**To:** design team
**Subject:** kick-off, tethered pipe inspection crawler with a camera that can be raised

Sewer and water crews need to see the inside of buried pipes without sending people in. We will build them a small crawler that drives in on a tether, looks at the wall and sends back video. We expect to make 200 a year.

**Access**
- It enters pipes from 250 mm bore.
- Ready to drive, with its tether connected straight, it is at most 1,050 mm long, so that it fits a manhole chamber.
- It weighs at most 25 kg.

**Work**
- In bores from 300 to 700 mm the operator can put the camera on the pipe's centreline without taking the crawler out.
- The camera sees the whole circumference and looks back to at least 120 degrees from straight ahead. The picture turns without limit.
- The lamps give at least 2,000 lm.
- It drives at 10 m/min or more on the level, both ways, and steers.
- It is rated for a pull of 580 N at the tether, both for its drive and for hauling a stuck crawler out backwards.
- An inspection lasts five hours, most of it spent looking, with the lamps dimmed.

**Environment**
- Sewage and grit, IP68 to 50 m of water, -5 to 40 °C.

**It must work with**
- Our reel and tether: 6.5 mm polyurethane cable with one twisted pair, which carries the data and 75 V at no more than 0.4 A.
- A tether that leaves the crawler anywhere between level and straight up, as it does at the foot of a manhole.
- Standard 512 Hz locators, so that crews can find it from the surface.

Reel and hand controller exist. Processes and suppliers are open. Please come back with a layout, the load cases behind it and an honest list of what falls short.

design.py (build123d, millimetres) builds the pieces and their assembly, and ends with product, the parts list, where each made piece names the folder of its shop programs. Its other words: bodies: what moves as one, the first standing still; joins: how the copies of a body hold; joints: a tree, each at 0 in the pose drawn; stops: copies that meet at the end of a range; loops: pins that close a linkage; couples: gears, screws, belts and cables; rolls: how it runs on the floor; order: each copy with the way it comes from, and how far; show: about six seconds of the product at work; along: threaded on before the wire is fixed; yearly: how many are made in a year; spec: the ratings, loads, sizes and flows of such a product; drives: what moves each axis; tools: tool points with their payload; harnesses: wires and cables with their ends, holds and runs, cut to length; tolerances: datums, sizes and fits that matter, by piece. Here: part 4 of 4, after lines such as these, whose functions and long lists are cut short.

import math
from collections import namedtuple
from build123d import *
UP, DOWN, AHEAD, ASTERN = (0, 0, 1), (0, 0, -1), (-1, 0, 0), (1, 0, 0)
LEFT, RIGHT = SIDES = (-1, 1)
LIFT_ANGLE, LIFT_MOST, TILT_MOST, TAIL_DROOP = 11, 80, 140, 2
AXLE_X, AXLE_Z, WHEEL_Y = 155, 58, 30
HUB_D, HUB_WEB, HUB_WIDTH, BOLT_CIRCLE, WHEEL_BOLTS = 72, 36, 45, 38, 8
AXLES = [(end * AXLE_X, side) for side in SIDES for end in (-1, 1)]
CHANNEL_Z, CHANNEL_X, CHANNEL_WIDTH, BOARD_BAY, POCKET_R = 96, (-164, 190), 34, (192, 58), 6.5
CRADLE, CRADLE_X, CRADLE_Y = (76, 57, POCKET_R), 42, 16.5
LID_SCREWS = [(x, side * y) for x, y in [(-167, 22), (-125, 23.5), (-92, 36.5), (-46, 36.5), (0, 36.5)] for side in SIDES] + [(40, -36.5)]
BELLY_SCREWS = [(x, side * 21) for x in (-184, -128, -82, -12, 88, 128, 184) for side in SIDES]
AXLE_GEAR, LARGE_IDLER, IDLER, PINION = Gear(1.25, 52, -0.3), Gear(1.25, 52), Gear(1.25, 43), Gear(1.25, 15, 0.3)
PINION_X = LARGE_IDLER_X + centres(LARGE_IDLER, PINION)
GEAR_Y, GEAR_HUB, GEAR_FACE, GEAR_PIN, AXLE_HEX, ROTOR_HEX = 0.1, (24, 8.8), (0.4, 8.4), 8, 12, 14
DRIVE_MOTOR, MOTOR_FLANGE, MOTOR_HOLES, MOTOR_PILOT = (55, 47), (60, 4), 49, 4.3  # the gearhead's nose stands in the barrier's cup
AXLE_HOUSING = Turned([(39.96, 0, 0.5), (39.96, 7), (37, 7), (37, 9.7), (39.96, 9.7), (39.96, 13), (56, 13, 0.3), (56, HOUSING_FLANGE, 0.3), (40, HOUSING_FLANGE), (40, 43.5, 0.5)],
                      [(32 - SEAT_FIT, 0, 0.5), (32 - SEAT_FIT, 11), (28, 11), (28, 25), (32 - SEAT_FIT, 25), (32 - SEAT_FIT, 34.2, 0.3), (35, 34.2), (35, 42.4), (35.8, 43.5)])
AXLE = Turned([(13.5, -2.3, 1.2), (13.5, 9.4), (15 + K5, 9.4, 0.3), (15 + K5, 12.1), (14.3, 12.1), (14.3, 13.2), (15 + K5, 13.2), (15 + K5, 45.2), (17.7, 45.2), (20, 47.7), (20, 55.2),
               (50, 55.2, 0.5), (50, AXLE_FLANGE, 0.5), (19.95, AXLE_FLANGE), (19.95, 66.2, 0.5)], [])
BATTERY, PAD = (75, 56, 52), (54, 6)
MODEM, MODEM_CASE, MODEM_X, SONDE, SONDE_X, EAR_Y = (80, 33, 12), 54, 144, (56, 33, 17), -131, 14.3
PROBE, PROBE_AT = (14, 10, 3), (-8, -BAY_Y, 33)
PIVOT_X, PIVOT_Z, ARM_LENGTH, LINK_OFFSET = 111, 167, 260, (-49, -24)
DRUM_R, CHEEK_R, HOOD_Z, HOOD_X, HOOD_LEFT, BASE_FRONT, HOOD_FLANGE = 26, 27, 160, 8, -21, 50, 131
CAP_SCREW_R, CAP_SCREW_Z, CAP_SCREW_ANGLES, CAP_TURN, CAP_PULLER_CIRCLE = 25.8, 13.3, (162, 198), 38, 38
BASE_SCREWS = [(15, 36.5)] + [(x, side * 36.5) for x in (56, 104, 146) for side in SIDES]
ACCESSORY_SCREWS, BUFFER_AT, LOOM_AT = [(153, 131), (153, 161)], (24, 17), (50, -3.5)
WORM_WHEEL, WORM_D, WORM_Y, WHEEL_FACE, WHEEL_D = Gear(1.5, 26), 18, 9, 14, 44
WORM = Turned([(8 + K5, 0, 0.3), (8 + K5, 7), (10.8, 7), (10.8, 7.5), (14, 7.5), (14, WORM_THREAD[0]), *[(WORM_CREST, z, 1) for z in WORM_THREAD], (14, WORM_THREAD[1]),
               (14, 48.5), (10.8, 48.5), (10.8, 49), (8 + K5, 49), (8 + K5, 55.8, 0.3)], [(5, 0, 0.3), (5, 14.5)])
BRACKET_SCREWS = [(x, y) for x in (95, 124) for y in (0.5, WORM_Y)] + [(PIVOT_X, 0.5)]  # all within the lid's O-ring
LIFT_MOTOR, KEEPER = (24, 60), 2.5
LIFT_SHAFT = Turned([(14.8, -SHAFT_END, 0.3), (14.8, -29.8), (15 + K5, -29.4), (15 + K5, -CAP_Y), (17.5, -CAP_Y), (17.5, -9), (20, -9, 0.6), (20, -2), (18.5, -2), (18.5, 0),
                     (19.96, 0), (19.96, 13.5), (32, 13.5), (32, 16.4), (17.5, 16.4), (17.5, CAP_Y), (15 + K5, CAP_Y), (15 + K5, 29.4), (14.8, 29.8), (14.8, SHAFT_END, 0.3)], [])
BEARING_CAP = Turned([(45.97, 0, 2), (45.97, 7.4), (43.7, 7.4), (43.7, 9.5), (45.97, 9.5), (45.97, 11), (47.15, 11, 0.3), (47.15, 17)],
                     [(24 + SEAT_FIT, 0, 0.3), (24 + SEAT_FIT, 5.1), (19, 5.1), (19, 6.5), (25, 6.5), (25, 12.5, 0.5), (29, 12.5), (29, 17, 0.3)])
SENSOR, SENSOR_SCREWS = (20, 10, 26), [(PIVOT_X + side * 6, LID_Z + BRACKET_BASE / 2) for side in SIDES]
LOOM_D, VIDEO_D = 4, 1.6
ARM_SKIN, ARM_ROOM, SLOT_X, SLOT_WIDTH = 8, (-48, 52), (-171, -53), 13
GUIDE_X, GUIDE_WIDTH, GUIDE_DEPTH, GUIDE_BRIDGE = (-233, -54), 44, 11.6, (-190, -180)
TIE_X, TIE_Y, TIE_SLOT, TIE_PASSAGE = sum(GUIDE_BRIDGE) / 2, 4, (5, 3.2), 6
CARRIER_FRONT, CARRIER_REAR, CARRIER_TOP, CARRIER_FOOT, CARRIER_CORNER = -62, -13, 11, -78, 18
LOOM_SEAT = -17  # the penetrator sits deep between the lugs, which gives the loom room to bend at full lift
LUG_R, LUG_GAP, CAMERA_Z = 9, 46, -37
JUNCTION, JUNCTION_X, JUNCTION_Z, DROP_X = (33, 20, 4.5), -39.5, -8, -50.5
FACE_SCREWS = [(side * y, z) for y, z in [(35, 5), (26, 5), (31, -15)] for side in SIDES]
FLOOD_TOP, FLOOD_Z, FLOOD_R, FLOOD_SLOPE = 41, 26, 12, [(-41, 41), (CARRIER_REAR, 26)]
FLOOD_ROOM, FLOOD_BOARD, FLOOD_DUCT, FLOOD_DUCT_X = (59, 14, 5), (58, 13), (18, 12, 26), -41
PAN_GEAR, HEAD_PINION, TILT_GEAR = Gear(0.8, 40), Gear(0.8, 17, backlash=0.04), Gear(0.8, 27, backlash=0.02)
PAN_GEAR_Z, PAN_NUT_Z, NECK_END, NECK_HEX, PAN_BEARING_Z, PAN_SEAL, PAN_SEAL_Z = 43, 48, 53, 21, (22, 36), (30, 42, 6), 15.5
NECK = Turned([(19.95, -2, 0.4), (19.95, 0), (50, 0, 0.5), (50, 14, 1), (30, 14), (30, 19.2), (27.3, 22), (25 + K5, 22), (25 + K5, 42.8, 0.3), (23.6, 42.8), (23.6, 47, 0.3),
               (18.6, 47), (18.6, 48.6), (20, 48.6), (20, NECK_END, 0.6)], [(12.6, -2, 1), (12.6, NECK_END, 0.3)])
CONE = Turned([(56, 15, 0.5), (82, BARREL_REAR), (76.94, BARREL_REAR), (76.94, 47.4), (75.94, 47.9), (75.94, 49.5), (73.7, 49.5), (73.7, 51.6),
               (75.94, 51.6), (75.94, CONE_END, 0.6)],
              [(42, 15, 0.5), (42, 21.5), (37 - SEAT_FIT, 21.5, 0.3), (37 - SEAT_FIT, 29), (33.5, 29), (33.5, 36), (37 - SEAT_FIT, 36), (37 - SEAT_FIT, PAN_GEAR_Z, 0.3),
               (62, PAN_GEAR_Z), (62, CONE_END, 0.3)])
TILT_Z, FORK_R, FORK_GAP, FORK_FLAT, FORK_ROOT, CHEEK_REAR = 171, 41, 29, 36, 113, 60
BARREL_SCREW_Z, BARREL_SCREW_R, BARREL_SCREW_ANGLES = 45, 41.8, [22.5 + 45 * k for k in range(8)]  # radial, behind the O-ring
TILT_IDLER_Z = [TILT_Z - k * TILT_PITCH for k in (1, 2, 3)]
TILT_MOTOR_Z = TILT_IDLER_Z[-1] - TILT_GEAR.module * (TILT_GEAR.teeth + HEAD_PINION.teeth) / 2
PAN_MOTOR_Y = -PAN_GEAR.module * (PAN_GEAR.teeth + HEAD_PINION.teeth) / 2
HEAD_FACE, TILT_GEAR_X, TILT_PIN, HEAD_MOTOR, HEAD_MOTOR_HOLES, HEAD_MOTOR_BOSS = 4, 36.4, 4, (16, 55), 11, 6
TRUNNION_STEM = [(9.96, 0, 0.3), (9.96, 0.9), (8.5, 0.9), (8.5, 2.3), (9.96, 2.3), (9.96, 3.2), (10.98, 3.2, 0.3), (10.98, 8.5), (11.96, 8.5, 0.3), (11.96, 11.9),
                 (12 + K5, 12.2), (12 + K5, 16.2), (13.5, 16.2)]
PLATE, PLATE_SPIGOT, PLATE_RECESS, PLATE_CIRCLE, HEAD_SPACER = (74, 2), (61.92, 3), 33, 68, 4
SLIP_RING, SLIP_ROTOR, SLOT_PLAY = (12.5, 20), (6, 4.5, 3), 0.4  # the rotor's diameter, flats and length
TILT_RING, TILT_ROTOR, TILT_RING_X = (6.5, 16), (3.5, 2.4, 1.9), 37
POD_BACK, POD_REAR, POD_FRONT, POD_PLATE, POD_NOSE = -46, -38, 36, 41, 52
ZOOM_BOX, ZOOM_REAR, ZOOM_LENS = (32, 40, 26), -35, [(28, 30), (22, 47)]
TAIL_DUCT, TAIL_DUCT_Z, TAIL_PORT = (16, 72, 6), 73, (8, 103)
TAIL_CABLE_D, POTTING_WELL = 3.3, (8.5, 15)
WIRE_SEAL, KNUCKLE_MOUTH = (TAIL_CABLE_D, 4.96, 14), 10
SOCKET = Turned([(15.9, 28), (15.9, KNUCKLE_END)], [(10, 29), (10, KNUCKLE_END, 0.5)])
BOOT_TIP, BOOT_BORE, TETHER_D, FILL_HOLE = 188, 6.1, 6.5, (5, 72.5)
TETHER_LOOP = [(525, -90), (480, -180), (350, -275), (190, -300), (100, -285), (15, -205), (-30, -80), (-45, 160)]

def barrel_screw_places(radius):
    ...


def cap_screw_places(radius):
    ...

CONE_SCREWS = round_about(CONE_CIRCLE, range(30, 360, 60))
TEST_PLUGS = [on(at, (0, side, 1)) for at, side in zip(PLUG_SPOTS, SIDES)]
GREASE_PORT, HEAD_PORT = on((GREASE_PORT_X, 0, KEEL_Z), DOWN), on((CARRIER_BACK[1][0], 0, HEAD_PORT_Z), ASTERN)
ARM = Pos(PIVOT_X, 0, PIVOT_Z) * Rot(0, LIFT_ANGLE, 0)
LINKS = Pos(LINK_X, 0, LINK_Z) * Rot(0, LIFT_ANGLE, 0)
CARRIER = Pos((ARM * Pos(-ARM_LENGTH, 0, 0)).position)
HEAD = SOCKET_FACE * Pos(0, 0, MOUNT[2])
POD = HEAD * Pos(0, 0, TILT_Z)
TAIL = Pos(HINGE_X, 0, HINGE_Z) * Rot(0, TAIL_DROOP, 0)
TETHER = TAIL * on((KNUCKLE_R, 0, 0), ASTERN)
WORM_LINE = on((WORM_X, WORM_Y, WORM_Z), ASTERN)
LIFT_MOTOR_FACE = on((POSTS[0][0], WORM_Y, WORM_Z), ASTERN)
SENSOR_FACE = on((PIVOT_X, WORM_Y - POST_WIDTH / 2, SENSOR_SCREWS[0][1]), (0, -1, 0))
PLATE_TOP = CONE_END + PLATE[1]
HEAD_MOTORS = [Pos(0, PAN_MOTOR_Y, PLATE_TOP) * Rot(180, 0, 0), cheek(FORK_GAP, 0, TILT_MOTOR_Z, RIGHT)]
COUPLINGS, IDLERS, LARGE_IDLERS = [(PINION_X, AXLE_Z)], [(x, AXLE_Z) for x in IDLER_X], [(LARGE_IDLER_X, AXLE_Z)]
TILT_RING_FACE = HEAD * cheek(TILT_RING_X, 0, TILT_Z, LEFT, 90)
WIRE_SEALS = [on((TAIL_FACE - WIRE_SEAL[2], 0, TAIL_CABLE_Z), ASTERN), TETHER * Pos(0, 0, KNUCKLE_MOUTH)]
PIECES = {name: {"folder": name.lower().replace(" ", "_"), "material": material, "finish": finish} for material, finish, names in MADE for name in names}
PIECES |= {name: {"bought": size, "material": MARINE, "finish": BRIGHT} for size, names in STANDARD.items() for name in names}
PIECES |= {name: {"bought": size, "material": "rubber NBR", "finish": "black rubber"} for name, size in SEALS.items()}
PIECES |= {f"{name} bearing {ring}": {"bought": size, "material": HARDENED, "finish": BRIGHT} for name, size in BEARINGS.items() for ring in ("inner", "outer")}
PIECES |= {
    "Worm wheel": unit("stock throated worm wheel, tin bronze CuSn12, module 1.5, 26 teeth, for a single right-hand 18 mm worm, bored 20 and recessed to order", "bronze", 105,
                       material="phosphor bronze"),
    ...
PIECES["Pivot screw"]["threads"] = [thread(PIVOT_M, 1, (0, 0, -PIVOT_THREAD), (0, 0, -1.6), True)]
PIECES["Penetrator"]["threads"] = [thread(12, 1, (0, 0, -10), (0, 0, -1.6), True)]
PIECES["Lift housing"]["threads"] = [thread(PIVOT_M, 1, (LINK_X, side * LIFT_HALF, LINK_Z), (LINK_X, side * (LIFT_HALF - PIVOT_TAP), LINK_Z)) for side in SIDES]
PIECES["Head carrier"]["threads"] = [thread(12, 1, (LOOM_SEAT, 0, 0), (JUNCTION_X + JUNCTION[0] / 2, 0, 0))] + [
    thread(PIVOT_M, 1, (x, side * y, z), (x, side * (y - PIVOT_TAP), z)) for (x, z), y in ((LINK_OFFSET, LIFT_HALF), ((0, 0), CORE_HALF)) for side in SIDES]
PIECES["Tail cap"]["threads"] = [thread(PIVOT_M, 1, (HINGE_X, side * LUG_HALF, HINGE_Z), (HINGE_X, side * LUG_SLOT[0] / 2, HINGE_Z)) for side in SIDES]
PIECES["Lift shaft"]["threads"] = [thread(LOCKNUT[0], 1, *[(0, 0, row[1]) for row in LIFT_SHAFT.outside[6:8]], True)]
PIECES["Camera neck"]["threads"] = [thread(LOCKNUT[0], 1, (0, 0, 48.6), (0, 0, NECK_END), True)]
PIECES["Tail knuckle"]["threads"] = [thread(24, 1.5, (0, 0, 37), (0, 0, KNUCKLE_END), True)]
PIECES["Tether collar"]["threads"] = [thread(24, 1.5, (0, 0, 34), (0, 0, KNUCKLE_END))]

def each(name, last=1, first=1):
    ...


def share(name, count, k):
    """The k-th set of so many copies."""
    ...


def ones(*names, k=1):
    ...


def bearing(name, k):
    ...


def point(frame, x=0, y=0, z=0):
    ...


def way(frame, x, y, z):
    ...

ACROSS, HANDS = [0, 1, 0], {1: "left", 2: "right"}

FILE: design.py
BODIES = {
    "hull": ones("Hull"),
    "arm": ones("Lift arm", "Left arm plate", "Right arm plate", "Cable guide", "Lift shaft", "Worm wheel", "Clutch washer", "Disc spring", "Locknut", "Encoder ring")
    + each("Lift hub", 2) + each("Lift bearing inner", 2) + each("Arm screw", 8) + each("Hub screw", 8) + each("Shaft screw", 2) + each("Guide screw", 6) + each("Pivot bush", 6, 5),
    "worm": ones("Worm", "Worm set screw", "Lift motor shaft") + each("Worm bearing inner", 2),
    "links": each("Side link", 2) + ones("Cross bar") + each("Bar screw", 4) + each("Pivot bush", 4),
    "carrier": ones("Head carrier", "Floodlight housing", "Floodlight O-ring", "Floodlight board", "Floodlight window", "Floodlight bezel", "Camera mount", "Camera neck", "Pan gear", "Slip ring")
    + ones("Penetrator", "Penetrator seal", "Potting", "Locknut", k=2) + each("Pivot screw", 6, 3) + each("Floodlight screw", 2) + each("Bezel screw", 10) + each("Mount clamp", 2) + each("Clamp screw", 4)
    + each("Mount O-ring", 2) + each("Neck screw", 4) + each("Pan bearing inner", 2) + ones("Bearing spacer", "Window O-ring") + ones("Test port screw", "Port O-ring", k=4)
    + each("Carrier face screw", len(FACE_SCREWS)),
    "head": ones("Head cone", "Head barrel", "Cone O-ring", "Pan seal", "Slip ring rotor", "Motor plate", "Head board", "Chin skid", "Tilt stop pin") + each("Pan bearing outer", 2)
    + each("Motor plate screw", 4) + each("Head motor", 2) + each("Pan motor screw", 2) + each("Tilt motor screw", 2) + each("Head board spacer", 3) + each("Head board screw", 3)
    + each("Barrel screw", len(BARREL_SCREW_ANGLES)) + each("Cheek cover", 2) + each("Cheek O-ring", 2) + each("Cheek screw", 12) + each("Skid screw", 2) + each("Tilt idler pin", 3)
    + each("Tilt bearing outer", 2) + each("Trunnion O-ring", 2) + each("Fork tip", 2) + each("Tip screw", 4) + each("Cone screw", len(CONE_SCREWS))
    + ones("Tilt slip ring rotor", "Slip ring fork") + each("Fork screw", 2),
    "pan pinion": ones("Head pinion", "Head motor shaft"),
    "tilt pinion": ones("Head pinion", "Head motor shaft", k=2),
    "pod": ones("Camera pod", "Pod cap", "Pod bezel", "Tilt gear shaft", "Hollow trunnion", "Camera bracket", "Zoom camera", "Lamp board", "Lens window", "Tilt slip ring")
    + each("Tilt bearing inner", 2) + each("Pod O-ring", 2) + each("Pod screw", 8) + each("Camera screw", 4) + each("Laser", 2) + each("Laser window", 2)
    + each("Lamp window", 6) + each("Lamp reflector", 6) + each("Stem O-ring", 2) + each("Trunnion set screw", 2),
    "tail": ones("Tail knuckle", "Tether socket", "Tether plug", "Tether collar", "Plug body", "Plug potting", "Tether boot") + each("Knuckle plate", 2) + each("Knuckle screw", 6) + each("Pivot bush", 8, 7)
    + ones("Wire seal", k=2),
}


def hinge(name, parent, body, at, axis=ACROSS, **more):
    return {"name": name, "type": "hinge", "on": parent, "moves": body, "at": at, "axis": axis, **more}


LIFT_RANGE = [-LIFT_ANGLE, LIFT_MOST - LIFT_ANGLE]
JOINTS = [
    hinge("lift", "hull", "arm", point(ARM), range=LIFT_RANGE),
    hinge("link pivot", "hull", "links", point(LINKS)),
    hinge("carrier pivot", "arm", "carrier", point(CARRIER)),
    hinge("worm", "hull", "worm", point(WORM_LINE), list(ASTERN)),
    hinge("pan", "carrier", "head", point(HEAD, z=PAN_BEARING_Z[1]), list(AHEAD)),
    hinge("pan pinion", "head", "pan pinion", point(HEAD * HEAD_MOTORS[0]), list(AHEAD)),
    hinge("tilt", "head", "pod", point(POD), range=[-TILT_MOST, TILT_MOST]),
    hinge("tilt pinion", "head", "tilt pinion", point(HEAD * HEAD_MOTORS[1])),
    hinge("tail", "hull", "tail", point(TAIL), [0, -1, 0], range=[0, 90 + TAIL_DROOP], holds_by="load"),
]
COUPLES = [
    {"follows": "worm", "drive": "lift", "ratio": WORM_WHEEL.teeth, "between": ["Worm-1", "Worm wheel-1"]},
    {"follows": "pan pinion", "drive": "pan", "ratio": PAN_GEAR.teeth / HEAD_PINION.teeth, "between": ["Head pinion-1", "Pan gear-1"]},
]


def mesh(train):
    """Couples along a row of (joint, gear's copy, gear)."""
    return [{"follows": b[0], "drive": a[0], "ratio": -a[2].teeth / b[2].teeth, "between": [b[1], a[1]]} for a, b in zip(train, train[1:])]


for k, z in enumerate(TILT_IDLER_Z, 1):
    BODIES[f"tilt idler {k}"] = [f"Tilt idler gear-{k}"]
    JOINTS.append(hinge(f"tilt idler {k}", "head", f"tilt idler {k}", point(HEAD, -TILT_GEAR_X, 0, z)))
COUPLES += mesh([("tilt", "Tilt gear shaft-1", TILT_GEAR), *[(f"tilt idler {k}", f"Tilt idler gear-{k}", TILT_GEAR) for k in (1, 2, 3)], ("tilt pinion", "Head pinion-2", HEAD_PINION)])

WHEELS = {k: f"{hand} {end} wheel" for k, (hand, end) in enumerate([(hand, end) for hand in HANDS.values() for end in ("front", "rear")], 1)}
for (k, name), (x, side) in zip(WHEELS.items(), AXLES):
    BODIES[name] = ones("Axle", "Axle gear", "Axle circlip", "Wheel hub", "Tyre", "Axle bearing inner", k=k) + [f"Axle bearing inner-{k + 4}"] + share("Wheel screw", WHEEL_BOLTS, k)
    JOINTS.append(hinge(name, "hull", name, [x, side * WHEEL_Y, AXLE_Z]))

IDLER_GEARS = [gear for k in HANDS for gear in [f"Large idler gear-{k}", *share("Idler gear", 3, k)]]

for (k, hand), side in zip(HANDS.items(), SIDES):
    idlers = []
    for n, (x, z) in enumerate(LARGE_IDLERS + IDLERS, 1):
        name, number = f"{hand} idler {n}", 4 * (k - 1) + n
        BODIES[name] = [IDLER_GEARS[number - 1], f"Idler bearing-{number}"]
        JOINTS.append(hinge(name, "hull", name, [x, side * GEAR_Y, z]))
        idlers.append((name, IDLER_GEARS[number - 1], IDLER if n > 1 else LARGE_IDLER))
    name = f"{hand} coupling"
    BODIES[name] = ones("Drive pinion", "Pinion bush", "Drive motor shaft", k=k) + [copy for n in (k, k + 2) for copy in ones("Magnet rotor", "Coupling magnet", "Thrust bearing cage", k=n)]
    JOINTS.append(hinge(name, "hull", name, [PINION_X, side * GEAR_Y, AXLE_Z]))
    COUPLES += mesh([(WHEELS[2 * k], f"Axle gear-{2 * k}", AXLE_GEAR), *idlers[:0:-1], (name, f"Drive pinion-{k}", PINION), idlers[0], (WHEELS[2 * k - 1], f"Axle gear-{2 * k - 1}", AXLE_GEAR)])


def joined(how, pieces, hosts):
    return [[piece, hosts[k % len(hosts)], how] for k, piece in enumerate(pieces)]


JOINS = [
    *joined("overmould", each("Tyre", 4), each("Wheel hub", 4)),
    *joined("press", each("Axle bearing outer", 8) + each("Axle seal", 4) + each("Grit ring", 4), each("Axle housing", 4)),
    *joined("press", each("Axle bearing inner", 8), each("Axle", 4)),
    *joined("press", each("Idler bearing", 8), IDLER_GEARS),
    *joined("press", each("Idler pin", 4), ones("Gear carrier")),
    *joined("press", each("Pinion bush", 2), each("Drive pinion", 2)),
    *joined("glue", each("Coupling magnet", 4), each("Magnet rotor", 4)),
    *joined("glue", each("Battery pad", 2), each("Side cover", 2)),
    *joined("glue", ones("Leak probe", "Arm buffer", "Encoder ring"), ones("Hull", "Lift housing", "Lift shaft")),
    *joined("press", each("Worm bearing inner", 2), ones("Worm")),
    *joined("press", each("Worm bearing outer", 2), ones("Worm bracket")),
    *joined("press", each("Lift seal", 2), each("Bearing cap", 2)),
    *joined("press", each("Lift bearing inner", 2), ones("Lift shaft")),
    *joined("press", each("Pivot bush", 8), each("Side link", 2) * 2 + ones("Left arm plate", "Right arm plate") + each("Knuckle plate", 2)),
    # thread lock
    *joined("glue", each("Pivot screw", 8) + ["Penetrator-2"], ones(*["Lift housing"] * 2, *["Head carrier"] * 4, *["Tail cap"] * 2, "Head carrier")),
    *joined("glue", ones("Floodlight board"), ones("Floodlight housing")),
    *joined("press", each("Pan bearing outer", 2) + ones("Pan seal"), ones("Head cone")),
    *joined("press", each("Pan bearing inner", 2), ones("Camera neck")),
    *joined("glue", ones("Slip ring", "Tilt slip ring"), ones("Camera neck", "Hollow trunnion")),
    *joined("glue", each("Head pinion", 2), each("Head motor shaft", 2)),
    *joined("press", each("Tilt idler pin", 3) + ones("Tilt stop pin"), ones("Head barrel")),
    *joined("press", each("Tilt bearing inner", 2), ones("Hollow trunnion", "Tilt gear shaft")),
    *joined("glue", ones("Lens window", "Lamp board") + each("Lamp window", 6) + each("Lamp reflector", 6) + each("Laser window", 2), ones("Pod bezel")),
    *joined("glue", each("Wire seal", 2), ones("Tail cap", "Tail knuckle")),
    *joined("glue", each("Potting", 2), each("Penetrator", 2)),
    *joined("glue", each("Laser", 2), ones("Pod bezel")),
    *joined("solder", each("Laser", 2), ones("Lamp board")),
    *joined("glue", ones("Tether socket", "Plug body", "Plug potting", "Tether boot"), ones("Tail knuckle", "Tether plug", "Plug body", "Plug body")),
]


def sized(d, z, size, ra=0.8):
    return {"at": [0, 0, z], "d": d, "size": size, "ra": ra}


def held(*rounds, bands=(0.008, 0.008), more=()):
    """Turned press and bearing seats, as (diameter, z)."""
    return {"features": [*[sized(d, z, [-band, band]) for (d, z), band in zip(rounds, bands)], *more]}


def between(rows, k):
    return rows[k][0], (rows[k][1] + rows[k + 1][1]) / 2


TOLERANCES = {
    **dict.fromkeys(("Hollow trunnion", "Tilt gear shaft"), held(between(TRUNNION_STEM, 6), between(TRUNNION_STEM, 10))),
    "Axle": held(between(AXLE.outside, 6), more=[sized(*between(AXLE.outside, 9), "h8", 0.4)]),
    "Axle housing": held(between(AXLE_HOUSING.inside, 0), between(AXLE_HOUSING.inside, 4), more=[sized(*between(AXLE_HOUSING.inside, 6), "H8")]),
    "Bearing cap": held(between(BEARING_CAP.outside, 4), between(BEARING_CAP.inside, 0), bands=(0.012, 0.008), more=[sized(*between(BEARING_CAP.inside, 4), "H8")]),
    "Lift shaft": held(between(LIFT_SHAFT.outside, 2), between(LIFT_SHAFT.outside, -4)),
    "Worm": held(between(WORM.outside, 0), between(WORM.outside, -2)),
    "Camera neck": held(between(NECK.outside, 7), more=[sized(*between(NECK.outside, 4), "h8", 0.4)]),
    "Head cone": held(between(CONE.inside, 2), between(CONE.inside, 6), more=[sized(*between(CONE.inside, k), "H8") for k in (0, 8)]),
    "Motor plate": {"datums": [[PLATE_CIRCLE / 2, 0, 0], [PLATE_SPIGOT[0] / 2, 0, -1]],
                    "features": [sized(PLATE_SPIGOT[0], -1, "js8"), {"at": [0, PAN_MOTOR_Y, 1], "d": HEAD_MOTOR_BOSS, "size": "H7", "position": 0.05}]},
}


# Order of assembly

def put(pieces, source=None, travel=40, **more):
    return {"put": [pieces] if isinstance(pieces, str) else pieces, **({"from": list(source), "travel": travel} if source else {}), **more}


def group(name, steps, source, travel=80):
    return [{"group": name, "steps": steps}, put("@" + name, source, travel)]


PORT, STARBOARD = (0, LEFT, 0), (0, RIGHT, 0)
FLANKS = [(1, PORT, STARBOARD), (2, STARBOARD, PORT)]


def port(k, frame):
    return group(f"test port {k}", [put(f"Test port screw-{k}"), put(f"Port O-ring-{k}", way(frame, *DOWN))], way(frame, *UP), 40)


def rotor(k, source):
    """A rotor takes its magnet and its greased thrust bearing from the open side."""
    return [put(f"Coupling magnet-{k}", source), put(ones("Thrust bearing race", "Thrust bearing cage", k=k), source)]


# the gears go between the carrier's walls from each axle toward the pinion, and each pin is pressed through a pair
carrier_steps = [put("Gear carrier-1"), *[put(share("Axle gear", 2, k), UP, 60) for k in HANDS]]
for n, aside in ((1, 4), (4, -4), (3, -4), (2, -4)):
    for number, out in ((n, PORT), (n + 4, STARBOARD)):
        carrier_steps += [{"group": f"idler {number}", "steps": [put(IDLER_GEARS[number - 1]), put(f"Idler bearing-{number}", out)]},
                          put(f"@idler {number}", path=[[aside, 0, 0], [0, 0, 70]])]
    carrier_steps += [put(f"Idler pin-{n}", STARBOARD)]
ORDER = [put("Hull-1"), put("Belly O-ring-1", DOWN), *group("gear carrier", carrier_steps, DOWN), put(each("Belly screw", len(BELLY_SCREWS)), DOWN), *port(3, GREASE_PORT)]
# the axle is pressed into its outboard bearing while a tube, through the housing's empty inboard seat, backs the inner ring;
# the inboard bearing follows under a sleeve that bears on both its rings, with axle and housing each backed at its flange
for k, (x, side) in enumerate(AXLES, 1):
    out, back = (0, side, 0), (0, -side, 0)
    ORDER += [*group(f"axle {k}", [put(f"Axle housing-{k}"), put(bearing("Axle", k + 4), out),
                                   *[put(piece, out) for piece in ones("Support washer", "Axle seal", "Grit ring", k=k)],
                                   put(f"Axle-{k}", out, 60), put(bearing("Axle", k), back), put(f"Axle circlip-{k}", back), put(f"Housing O-ring-{k}", back)], out),
              put(share("Housing screw", 4, k), out, 50)]
# pressing closes the pinion's bush, so a sizing mandrel is pushed through it before the rotor goes on
for k, out, back in FLANKS:
    ORDER += [*group(f"wet rotor {k}", [put(f"Drive pinion-{k}"), put(f"Pinion bush-{k}", out), put(f"Magnet rotor-{k}", out), *rotor(k, out)], out),
              *[put("Pinion pin-1", out, 90)] * (out == STARBOARD),
              *group(f"barrier {k}", [put(f"Coupling barrier-{k}"), put(f"Barrier O-ring-{k}", back)], out),
              *group(f"dry rotor {k}", [put(f"Magnet rotor-{k + 2}"), *rotor(k + 2, back)], out), put(ones("Drive motor", "Drive motor shaft", k=k), out, 60),
              put(share("Drive motor screw", 4, k), out, 50), put(f"Battery-{k}", out, 60)]
# the tail's cable is potted on the bench: into the knuckle from its face, then into the cap through its well
knuckle_steps = [put("Tail knuckle-1"), put("Tether socket-1", way(TAIL, *ASTERN)), put("Wire seal-2", in_place="poured")]
tail_steps = [put("Tail cap-1"), *group("knuckle", knuckle_steps, ASTERN), put("Wire seal-1", in_place="poured"), put("Tail O-ring-1", AHEAD)]
ORDER += [put("Leak probe-1", PORT, 50), put(each("Board spacer", 8), UP), put("Main board-1", UP), put(each("Board screw", 8), UP),
          put(ones("Tether modem", "Sonde"), UP), put(each("Module screw", 4), UP),
          *group("tail", tail_steps, ASTERN), put(each("Tail top screw", 2), ASTERN, 90)]
for k, out, back in FLANKS:
    ORDER += [put([f"Tail screw-{k}", f"Tail screw-{k + 2}"], path=[[40, 0, 0], [0, 40 * out[1], 0]]),
              *group(f"knuckle plate {k}", [put(f"Knuckle plate-{k}"), put(f"Pivot bush-{k + 6}", back)], out), put(share("Knuckle screw", 3, k), out),
              put(f"Pivot screw-{k + 6}", out), put(f"Cover O-ring-{k}", out), *group(f"side cover {k}", [put(f"Side cover-{k}"), put(f"Battery pad-{k}", back)], out),
              put(share("Cover screw", 4, k) + share("Cover top screw", 2, k) + share("Accessory screw", 2, k), out), *port(k, TEST_PLUGS[k - 1])]

worm_steps = [put("Worm bracket-1"), *group("worm", [put("Worm-1"), put(bearing("Worm", 1), AHEAD), put(bearing("Worm", 2), ASTERN)], ASTERN),
              put("Bearing keeper-1", ASTERN), put(each("Keeper screw", 4), ASTERN), put(ones("Lift motor", "Lift motor shaft"), AHEAD), put(each("Lift motor screw", 4), AHEAD, 70),
              put("Worm set screw-1", UP), put("Lift encoder-1", PORT), put(each("Encoder screw", 2), PORT)]
shaft_steps = [put("Lift shaft-1"), *[put(piece, PORT, 60) for piece in ones("Worm wheel", "Clutch washer", "Disc spring", "Locknut", "Encoder ring")],
               *[put(bearing("Lift", k), out) for k, out, _ in FLANKS]]
# the loom is potted into both penetrators on the bench; its plugs pass their holes, a nut holds the rear one, and the carrier is spun onto the front one
penetrator_steps = {k: [put(f"Penetrator-{k}"), put(f"Potting-{k}", in_place="poured")] for k in (1, 2)}
housing_steps = [put("Lift housing-1"), *group("lift shaft", shaft_steps, STARBOARD), put(ones("Penetrator seal", "Arm buffer"), UP),
                 *group("rear penetrator", penetrator_steps[1], UP, 40), put("Penetrator nut-1", DOWN)]
arm_steps = [put("Lift arm-1"), put("Cable guide-1", way(ARM, *DOWN)), put(each("Guide screw", 6), way(ARM, *UP))]
link_steps = [put("Cross bar-1")]
for k, out, back in FLANKS:
    housing_steps += [*group(f"bearing cap {k}", [put(f"Bearing cap-{k}"), put(f"Lift seal-{k}", out), put(f"Cap O-ring-{k}", back)], out),
                      *[put(f"Bearing cap screw-{n}", way(cap_screw_places(CAP_SCREW_R)[n - 1], *UP)) for n in (2 * k - 1, 2 * k)],
                      put(f"Lift hub-{k}", out), put(share("Accessory screw", 2, k + 2), out)]
    arm_steps += [*group(f"arm plate {k}", [put(f"{HANDS[k].title()} arm plate-1"), put(f"Pivot bush-{k + 4}", back)], out), put(share("Arm screw", 4, k), out)]
    link_steps += [*group(f"side link {k}", [put(f"Side link-{k}"), put([f"Pivot bush-{k}", f"Pivot bush-{k + 2}"], back)], out), put(share("Bar screw", 2, k), out)]
ORDER += [put("Lid O-ring-1", UP),
          *group("lid", [put("Lid-1"), *group("worm drive", worm_steps, UP), put(each("Bracket screw", len(BRACKET_SCREWS)), DOWN), put("Lift O-ring-1", UP),
                         *group("lift housing", housing_steps, UP), put(each("Lift housing screw", len(BASE_SCREWS)), DOWN)], UP),
          put(each("Lid screw", len(LID_SCREWS)) + each("Stern screw", 4), UP, 90), put("Lifting bridge-1", UP), put(each("Bridge screw", 2), UP),
          *group("arm", arm_steps, (-1, 0, 1)),
          *group("carrier", [put("Head carrier-1"), *port(4, CARRIER * HEAD_PORT), put(each("Carrier face screw", len(FACE_SCREWS)), AHEAD), put("Penetrator seal-2", ASTERN),
                             *group("front penetrator", penetrator_steps[2], ASTERN, 40)], AHEAD)]
for k, out, back in FLANKS:
    ORDER += [put(share("Hub screw", 4, k) + [f"Shaft screw-{k}", f"Pivot screw-{k + 4}"], out)]
ORDER += [put("Cross bar-1", PORT, 130), *link_steps[1:], *[put([f"Pivot screw-{k}", f"Pivot screw-{k + 2}"], out) for k, out, _ in FLANKS]]

pod_steps = [put("Camera pod-1"), put("Pod O-ring-1", ASTERN),
             *group("camera", [put("Pod cap-1"), put("Camera bracket-1", AHEAD), put(each("Camera screw", 2), AHEAD), put("Zoom camera-1", UP, 70), put(each("Camera screw", 4, 3), DOWN)], ASTERN, 100),
             put(each("Pod screw", 4), ASTERN)]
# each laser is lit in a jig that holds its pins, aimed at a target 3 m off to within 3 mm, and bonded so; the board is soldered on afterwards
bezel_steps = [put("Pod bezel-1"), put(each("Lamp reflector", 6), AHEAD), put(ones("Lens window") + each("Lamp window", 6) + each("Laser window", 2), AHEAD),
               put(each("Laser", 2), ASTERN), put("Lamp board-1", ASTERN)]
barrel_steps = [put("Head barrel-1"), put(ones("Head motor", "Head motor shaft", k=2), PORT, 90), put(each("Tilt motor screw", 2) + each("Tilt idler pin", 3), STARBOARD),
                put("Head pinion-2", STARBOARD), *group("pod", pod_steps, AHEAD, 110)]
for (k, out, back), trunnion in zip(FLANKS, ones("Hollow trunnion", "Tilt gear shaft")):
    slip_ring = [put(ones("Tilt slip ring", "Tilt slip ring rotor"), back)] * (out == PORT)
    barrel_steps += [put(f"Trunnion O-ring-{k}", out), *group(f"trunnion {k}", [put(trunnion), put(bearing("Tilt", k), back), put(f"Stem O-ring-{k}", back), *slip_ring], out, 40),
                     put(f"Trunnion set screw-{k}", DOWN, 50)]
barrel_steps += [*[put(gear, STARBOARD) for gear in each("Tilt idler gear", 3)], put("Tilt stop pin-1", STARBOARD), put("Slip ring fork-1", PORT), put(each("Fork screw", 2), PORT),
                 put("Pod O-ring-2", AHEAD), *group("pod bezel", bezel_steps, AHEAD), put(each("Pod screw", 8, 5), AHEAD)]
for k, out, back in FLANKS:
    barrel_steps += [put(f"Cheek O-ring-{k}", out), put(f"Cheek cover-{k}", out), put(share("Cheek screw", 6, k), out)]
barrel_steps += [put(each("Fork tip", 2), AHEAD), put(each("Tip screw", 4), AHEAD), put("Chin skid-1", DOWN), put(each("Skid screw", 2), DOWN)]
cone_steps = [put("Head cone-1"), put(bearing("Pan", 1), ASTERN), put("Pan seal-1", ASTERN), put("Bearing spacer-1", AHEAD), put(bearing("Pan", 2), AHEAD), put("Cone O-ring-1", AHEAD),
              put(each("Cone screw", len(CONE_SCREWS)), ASTERN)]
plate_steps = [put("Motor plate-1"), put(ones("Head motor", "Head motor shaft"), AHEAD), put(each("Pan motor screw", 2), ASTERN), put("Head pinion-1", ASTERN)]
head_steps = [put("Camera neck-1"), *group("cone", cone_steps, AHEAD), put("Pan gear-1", AHEAD), put("Locknut-2", AHEAD), put(ones("Slip ring", "Slip ring rotor"), AHEAD),
              *group("pan drive", plate_steps, AHEAD), put(each("Motor plate screw", 4) + each("Head board spacer", 3), AHEAD, 50), put("Head board-1", AHEAD), put(each("Head board screw", 3), AHEAD, 50),
              *group("barrel", barrel_steps, AHEAD), *[put(f"Barrel screw-{k}", way(HEAD * at, *UP)) for k, at in enumerate(barrel_screw_places(BARREL_SCREW_R), 1)],
              *group("mount", [put("Camera mount-1"), put("Mount O-ring-1", ASTERN), put("Mount O-ring-2", AHEAD)], ASTERN), put(each("Neck screw", 4), ASTERN)]
plug_steps = [put("Tether plug-1"), *[put(piece, way(TAIL, *ASTERN), 60) for piece in ones("Tether collar", "Plug body", "Tether boot")], put("Plug potting-1", in_place="poured")]
ORDER += [*group("camera head", head_steps, AHEAD), put("Mount clamp-1", UP), put("Mount clamp-2", DOWN),
          *[put(share("Clamp screw", 2, k), path=[[-22, 0, 0], [0, 0, 40 * side]]) for k, side in zip(HANDS, SIDES)],
          put("Floodlight O-ring-1", UP), put("Floodlight housing-1", UP), put(each("Floodlight screw", 2), UP),
          # the board is plugged in front of the housing, and its lead is pushed back into the duct
          *[put(piece, AHEAD) for piece in ones("Floodlight board", "Window O-ring", "Floodlight window", "Floodlight bezel")], put(each("Bezel screw", 10), AHEAD)]
# each tyre is cured on its hub and isn't pushed on
for k, (x, side) in enumerate(AXLES, 1):
    ORDER += [*group(f"wheel {k}", [put(f"Wheel hub-{k}"), put(f"Tyre-{k}", (0, side, 0), 50)], (0, side, 0)), put(share("Wheel screw", WHEEL_BOLTS, k), (0, side, 0))]
ORDER += group("tether plug", plug_steps, way(TAIL, *ASTERN))


# Wiring
# VBAT 19.2 V from two packs in series. VMOT: VBAT behind a 15 A fuse and a switch that the console's off or stop button, or a lost link, opens.
# VHEAD: VMOT behind a 1.25 A fuse, for the head's motors, camera and lamps. 3.3 V: a regulator on the main and on the head board.
# VSYS: VBAT behind its own 2 A fuse and the main switch, for controller, modem, sonde and floodlight; the modem charges the packs through it at 1 A.
# KEY: a link in the tether's plug grounds it and closes the main switch; with the plug out, every rail is dead.
# Main board: drive motors with their own drivers on J3 and J4 (6.3 A fuses, RS-485), lift motor and encoder on J5 (DRV8871, 0.9 A), lift angle on J6,
# arm loom on J7 (VHEAD, RS-485, video pair, floodlight from an AL8860 at 0.9 A for 1,500 lm at the LEDs), modem on J8, sonde on J9, leak probe on J10, KEY on J11.
# Head board: pan slip ring on J1, pan and tilt motors and encoders on J2 and J3 (DRV8871, 0.3 A), and on J4, through the tilt slip ring,
# camera, lasers and lamps (0.55 A, 900 lm at the LEDs).
# The video runs in a 100 ohm twisted pair from camera to modem; from the head board on it is screened, and the screen has a pin of its own in every plug.

VIDEO_CORES = [("T1_P", "green", 0.02), ("T1_N", "yellow", 0.02), ("GND", "grey", 0.02)]


def socket(board, ref, **more):
    return {"board": f"{board} board-1", "ref": ref, **more}


def terminal(copy, by, frame, at, out, row, **more):
    return {"on": copy, "by": by, "at": point(frame, *at), "out": way(frame, *out), "row": way(frame, *row), **more}


def hold(frame, at, along, **how):
    return {"at": point(frame, *at), "along": way(frame, *along), **how}


def through(frame, *points):
    return [point(frame, *at) for at in points]


def wires(cores, to="unit", first=1):
    return [[net, f"board.{first + k}", f"{to}.{k + 1}", size, amps] for k, (net, size, amps) in enumerate(cores)]


def fine(nets, amps=0.02, gauge=28):
    colours = ["red", "black"] if amps > 0.02 else ["white", "blue"]
    return [(net, f"AWG{gauge} PTFE {colour}", amps) for net, colour in zip(nets.split(), colours)]


def motor_cores(name, size, amps):
    signal = "AWG28 PTFE"
    return [(f"{name}_M1", f"{size} red", amps), ("+3V3", f"{signal} orange", 0.02), (f"{name}_A", f"{signal} yellow", 0.01),
            (f"{name}_M2", f"{size} black", amps), ("GND", f"{signal} grey", 0.02), (f"{name}_B", f"{signal} green", 0.01)]


def video(first=5):
    """The screened pair with its drain wire, from this pin on at both ends."""
    return {"cables": [{"kind": "3x0.05 screened twisted pair with drain, 100 ohm, FEP robot cable", "d": VIDEO_D, "from": "board", "to": "unit",
                        "cores": [[net, str(k), str(k), colour, amps] for k, (net, colour, amps) in enumerate(VIDEO_CORES, first)]}]}


def lead(name, after, board, far_end, route, cores, holds=None, **cover):
    return {"name": name, "after": after, "ends": {"board": board, "unit": far_end}, "holds": holds or {}, "runs": [{"via": ["board", *route, "unit"], **cover}], "wires": wires(cores)}


HULL, ALONG_X, ALONG_Y = Location(), (1, 0, 0), (0, 1, 0)


def head_plug(out, **more):
    """Half of the plug pair under the floodlight, at which the camera head comes off."""
    return terminal("Head carrier-1", "PicoBlade 7", CARRIER, (DROP_X, 0, JUNCTION_Z), out, ALONG_Y, **more)


def ring_leads(copy, z, out):
    """The nine leads that leave one end of the tilt slip ring in a bunch."""
    pins = {str(k + 1): point(TILT_RING_FACE, 0.75 * (k // 3 - 1), 0.75 * (k % 3 - 1), z) for k in range(9)}
    return terminal(copy, "lead", TILT_RING_FACE, (0, 0, z), out, ALONG_Y, pins=pins)


POD_CORES = fine("VHEAD GND", 0.25, 30) + [(net, f"AWG30 PTFE {colour}", amps) for net, colour, amps in VIDEO_CORES] + fine("LAMP_P LAMP_N", 0.55, 30) + fine("+3V3 LASER_N", 0.05, 30)
TAIL_CORES = fine("LINE_A LINE_B", 0.4) + fine("KEY GND")
LOOM_CORES = [(net, f"AWG28 PTFE {colour}", amps) for net, colour, amps in (
    ("VHEAD", "red", 0.8), ("GND", "black", 0.8), ("BUS_A", "white", 0.02), ("BUS_B", "blue", 0.02), *VIDEO_CORES, ("FLOOD_P", "orange", 0.9), ("FLOOD_N", "brown", 0.9))]
HARNESSES = []
for (k, hand), side in zip(HANDS.items(), SIDES):
    HARNESSES += [
        lead(f"{hand} battery", "Main board-1", socket("Main", f"J{k}"),
             terminal(f"Battery-{k}", "lead", HULL, (CRADLE_X - BATTERY[0] / 2, side * 50, 66), AHEAD, UP, pitch=2.5),
             [75, [-2, side * 22, 96], [-4, side * 30, 78]], list(zip(("MID", "VBAT") if side == LEFT else ("GND", "MID"), ("AWG16 silicone black", "AWG16 silicone red"), (12, 12)))),
        lead(f"{hand} drive motor", "Main board-1", socket("Main", f"J{k + 2}"),
             terminal(f"Drive motor-{k}", "lead", HULL, (PINION_X + DRIVE_MOTOR[0] / 2, side * 55, AXLE_Z), ASTERN, ALONG_Y, pitch=1.5),
             [80, [-10, side * 22, 96], [-10, side * 32, 76]], fine(f"V{hand.upper()} GND", 4.9, 20) + fine("BUS_A BUS_B", gauge=24), cover="twisted"),
    ]
HARNESSES += [
    lead("leak probe", "Main board-1", socket("Main", "J10"), terminal("Leak probe-1", "lead", Pos(*PROBE_AT), (0, -PROBE[2], 0), PORT, ALONG_X, pitch=1.5),
         [105, [-6, -17, 114], [-6, -26, 98], [-6, -26, 78], [-8, -38, 55]], fine("LEAK GND")),
    lead("sonde", "Sonde-1", socket("Main", "J9"), terminal("Sonde-1", "lead", HULL, (SONDE_X + SONDE[0] / 2 - 2, 0, 106), ASTERN, ALONG_Y, pitch=1.5),
         [30, [-92, 0, 113]], fine("VSYS SONDE_N", 0.1)),
    lead("modem", "Tether modem-1", socket("Main", "J8"), terminal("Tether modem-1", "JST GH 7", HULL, (MODEM_X - MODEM_CASE / 2, 8, 103), AHEAD, ALONG_Y),
         [40, [95, 8, 113]], fine("VSYS GND", 1, 26) + fine("TX RX")) | video(),
    lead("lift motor", "Sonde-1", socket("Main", "J5", keyed="label"), terminal("Lift motor-1", "lead", LIFT_MOTOR_FACE, (-LIFT_MOTOR[0] / 2, 0, 6 - LIFT_MOTOR[1]), AHEAD, UP, pitch=1),
         [105, [78, -8, 114], [55, -11, 110], [28, -11, 122]], motor_cores("LIFT", "AWG26 PTFE", 0.9)),
    lead("lift encoder", "Sonde-1", socket("Main", "J6"), terminal("Lift encoder-1", "lead", SENSOR_FACE, (-SENSOR[0] / 2, 14, 6), AHEAD, ALONG_Y, pitch=1),
         [130, [12, 7, 114], [55, 2, 113], [72, -10, 128]], fine("+3V3 GND", 0.03) + fine("SCL SDA")),
    # one jacketed cable from penetrator to penetrator; beyond the jacket its pairs go on twisted, the video pair in its screen
    {"name": "arm loom", "after": "Sonde-1",
     "ends": {"board": socket("Main", "J7", fitted_in_place=True), "flood": socket("Floodlight", "J1"), "unit": head_plug(UP, mates="neck lead.board"),
              "rear": hold(HULL, (*LOOM_AT, HOOD_Z - 11), UP, by="strip"), "fork": hold(CARRIER, (LOOM_SEAT - 10, 0, 0), AHEAD, by="strip", body="carrier")},
     "holds": {"housing": hold(HULL, (*LOOM_AT, HOOD_Z), UP, by="Potting-1"),
               "guide": hold(ARM, (TIE_X, 0, ARM_SKIN - GUIDE_DEPTH - LOOM_D / 2), AHEAD, tie="Cable guide-1"),
               "carrier": hold(CARRIER, (LOOM_SEAT, 0, 0), AHEAD, by="Potting-2")},
     "runs": [{"via": ["board", 115, [-12, -2, 114], [30, -3, 114], [49, -8, 132], "rear"], "cover": "twisted"},
              ["rear", 11, "housing", 193, *through(ARM, (-66, -3, 20), (-96, -1.5, 42), (-140, 0, 12), (-168, 0, -5)), "guide", 93, "carrier", 10, "fork"],
              {"via": ["fork", 85, *through(CARRIER, (FLOOD_DUCT_X, 0, CARRIER_TOP), (FLOOD_DUCT_X, 5, FLOOD_Z), (FLOOD_DUCT_X - 4, -6, FLOOD_Z)), "flood"], "cover": "twisted"},
              {"via": ["fork", 37, *through(CARRIER, (DROP_X + 6, 4, 3)), "unit"], "cover": "twisted"}],
     "cables": [{"kind": "9x0.08 PUR robot cable, four twisted pairs, one screened with drain, water-blocked", "d": LOOM_D, "from": "rear", "to": "fork",
                 "cores": [[net, str(k), str(k), size.split()[-1], amps] for k, (net, size, amps) in enumerate(LOOM_CORES, 1)]}],
     "wires": wires(LOOM_CORES, "rear") + [[net, f"fork.{k}", f"unit.{k}" if k < 8 else f"flood.{k - 7}", size, amps] for k, (net, size, amps) in enumerate(LOOM_CORES, 1)]},
    lead("neck lead", "@camera head", head_plug(DOWN, mates="arm loom.unit"), terminal("Slip ring-1", "lead", HEAD, (0, 0, NECK_END - SLIP_RING[1]), DOWN, ALONG_X, pitch=0.9),
         [98, *through(CARRIER, (DROP_X, 0, CAMERA_Z + 8), (CARRIER_FRONT - 5, 0, CAMERA_Z))], fine("VHEAD GND", 0.8) + fine("BUS_A BUS_B"), cover="twisted") | video(),
    lead("slip ring", "Head board-1", socket("Head", "J1", fitted_in_place=True), terminal("Slip ring rotor-1", "lead", HEAD, (0, 0, PLATE_TOP), UP, ALONG_X, pitch=0.8),
         [60, *through(HEAD, (0, 0, 66), (0, 6, 78))], fine("VHEAD GND", 0.8) + fine("BUS_A BUS_B"), cover="twisted") | video(),
    lead("pan motor", "Head board-1", socket("Head", "J2"), terminal("Head motor-1", "lead", HEAD, (0, PAN_MOTOR_Y + HEAD_MOTOR[0] / 2, PLATE_TOP + HEAD_MOTOR[1] - 4), ALONG_Y, ALONG_X, pitch=0.9),
         [56, *through(HEAD, (-2, -10, 101), (-8, -11, 94), (-18, -13, 82))], motor_cores("PAN", "AWG28 PTFE", 0.3)),
    lead("tilt motor", "Head board-1", socket("Head", "J3", keyed="label"), terminal("Head motor-2", "lead", HEAD, (HEAD_MOTOR[1] - FORK_GAP - 5, HEAD_MOTOR[0] / 2, TILT_MOTOR_Z), ALONG_Y, ALONG_X, pitch=0.9),
         [80, *through(HEAD, (-18, 25, 84), (-8, 26, 94), (12, 26, 92))], motor_cores("TILT", "AWG28 PTFE", 0.3)),
    # no wire moves with the tilt: these leads lie still in the left cheek, and those of the pod loom in the pod
    lead("cheek lead", "Slip ring fork-1", socket("Head", "J4", fitted_in_place=True), ring_leads("Tilt slip ring rotor-1", TILT_ROTOR[2], UP),
         [112, *through(HEAD, (13, -8, 76), (20, -14, 76), (25, -4, 76), (32, 0, 78), (38.3, 0, 92)), "cheek", 44, *through(HEAD, (40.5, 0, 154), (41.3, 0, 166))],
         POD_CORES, {"cheek": hold(HEAD, (FORK_FLAT + 1.4, 0, 130), UP, by="tape", on="Head barrel-1")}, cover="twisted"),
    {"name": "pod loom", "after": "@trunnion 1",
     "ends": {"board": ring_leads("Tilt slip ring-1", -TILT_RING[1], DOWN), "lamps": socket("Lamp", "J1", keyed="label"),
              "unit": terminal("Zoom camera-1", "JST SH 5", POD, (10, 17, ZOOM_REAR + ZOOM_BOX[2]), UP, ALONG_X)},
     "runs": [{"via": ["board", 36, *through(POD, (17, 8, 5), (13, 17, 6)), "unit"], "cover": "twisted"},
              {"via": ["board", 86, *through(POD, (17, -8, 2), (10, -20, 4), (0, -21, 14), (10, -19, 24), (17, -6, 27)), "lamps"], "cover": "twisted"}],
     "wires": wires(POD_CORES[:5]) + wires(POD_CORES[5:], "lamps", 6)},
    {"name": "tail cable", "after": "@knuckle",
     "ends": {"unit": terminal("Tether socket-1", "lead", TETHER, (0, 0, SOCKET.outside[0][1]), DOWN, ALONG_X, pitch=1),
              "board": hold(WIRE_SEALS[0], (0, 0, -2), DOWN, by="strip"), "key": socket("Main", "J11", fitted_in_place=True, keyed="label"),
              "modem": terminal("Tether modem-1", "JST PH 2", HULL, (MODEM_X + MODEM_CASE / 2, 4, TAIL_PORT[1]), ASTERN, ALONG_Y, fitted_in_place=True)},
     "holds": {"tape": hold(HULL, (MODEM_X, -8, CHANNEL_Z + MODEM[2] + 1), AHEAD, by="tape", on="Tether modem-1"),
               **{name: hold(at, (0, 0, WIRE_SEAL[2] / 2), DOWN, by=copy) for name, at, copy in zip(("cap", "knuckle"), WIRE_SEALS, each("Wire seal", 2))}},
     "runs": [["unit", 11, "knuckle", 75.5, [268, 0, 46], [250, 0, 39.5], "cap", 9, "board"],
              {"via": ["board", 94, [203, 2, 52], [203, 2, 94], [197, 1.5, 102], "modem"], "cover": "twisted"},
              {"via": ["board", 128, [203, -2, 52], [203, -2, 94], [197, -1.5, 102], [178, -8, 109], "tape", 80, [100, -12, 113], "key"], "cover": "twisted"}],
     "cables": [{"kind": "4x0.08 PUR robot cable, two twisted pairs, water-blocked", "d": TAIL_CABLE_D, "from": "unit", "to": "board",
                 "cores": [[net, str(k), str(k), size.split()[-1], amps] for k, (net, size, amps) in enumerate(TAIL_CORES, 1)]}],
     "wires": wires(TAIL_CORES[:2], "modem") + wires(TAIL_CORES[2:], "key", 3)},

    lead("tether", "@tether plug", terminal("Tether socket-1", "M23 4", TETHER, (0, 0, BOOT_TIP), UP, ALONG_X, drawn="Tether boot-1"),
         {"by": "open", "at": [*TETHER_LOOP[-1], TETHER_D / 2], "out": list(PORT)}, [1180, *[[x, y, TETHER_D / 2] for x, y in TETHER_LOOP[:-1]]], [])
    | {"cables": [{"kind": "2x0.34 yellow aramid-reinforced PU robot cable, water-blocked", "d": TETHER_D, "from": "board", "to": "unit", "amps": 0.4}]},
]

product = {
    "name": "Tethered pipe inspection crawler robot with camera lift",
    "yearly": 200,
    "pieces": PIECES,
    "bodies": BODIES,
    "joins": JOINS,
    "joints": JOINTS,
    "loops": [{"between": ["links", "carrier"], "at": point(LINKS, -ARM_LENGTH), "axis": ACROSS}],
    "couples": COUPLES,
    "stops": [{"joint": "tail", "at": 0, "between": ["Tail knuckle-1", "Tail cap-1"]}, {"joint": "lift", "at": LIFT_RANGE[0], "between": ["Cable guide-1", "Arm buffer-1"]}],
    "rolls": {"along": list(AHEAD), "wheels": [[name, f"Tyre-{k}"] for k, name in WHEELS.items()], "driven_by": WHEELS[2]},
    # speeds are at light load; a side's peak is its driver's limit of 5.9 N m, under which the coupling holds
    "drives": [
        *[{"joint": WHEELS[2 * k], "by": ones("Drive motor", "Drive motor shaft", k=k), "rated": 17, "peak": 18, "speed": 198} for k in HANDS],
        {"joint": "lift", "by": ones("Lift motor", "Lift motor shaft"), "rated": 12, "peak": 25, "speed": 8},
        {"joint": "pan", "by": ones("Head motor", "Head motor shaft"), "rated": 0.7, "peak": 1, "speed": 45},
        {"joint": "tilt", "by": ones("Head motor", "Head motor shaft", k=2), "rated": 0.4, "peak": 0.6, "speed": 45},
    ],
    "tools": [{"on": "Pod bezel-1", "at": point(POD, z=POD_NOSE), "payload_kg": 0}],
    "tolerances": TOLERANCES,
    "harnesses": HARNESSES,
    "order": ORDER,
    "show": [
        {"light": True, "seconds": 0.3},
        {"move": {WHEELS[2]: -300, WHEELS[4]: -300}, "seconds": 1.5},
        {"move": {"lift": 55}, "seconds": 1.5},
        {"move": {"tilt": 90}, "seconds": 0.8},
        {"move": {"pan": 360}, "seconds": 1.6},
        {"move": {"tilt": 0, "lift": 0, WHEELS[2]: 0, WHEELS[4]: 0}, "seconds": 1.5},
    ],
    "spec": {"grams": 20000, "volts": 19.2, "watts": 23, "run_hours": 5, "ip": 68, "depth_m": 50, "celsius": [-5, 40], "use": "outdoor, wet",
             "loads": [{"on": "Tether collar-1", "newtons": 580, "way": list(ASTERN)}]},
}
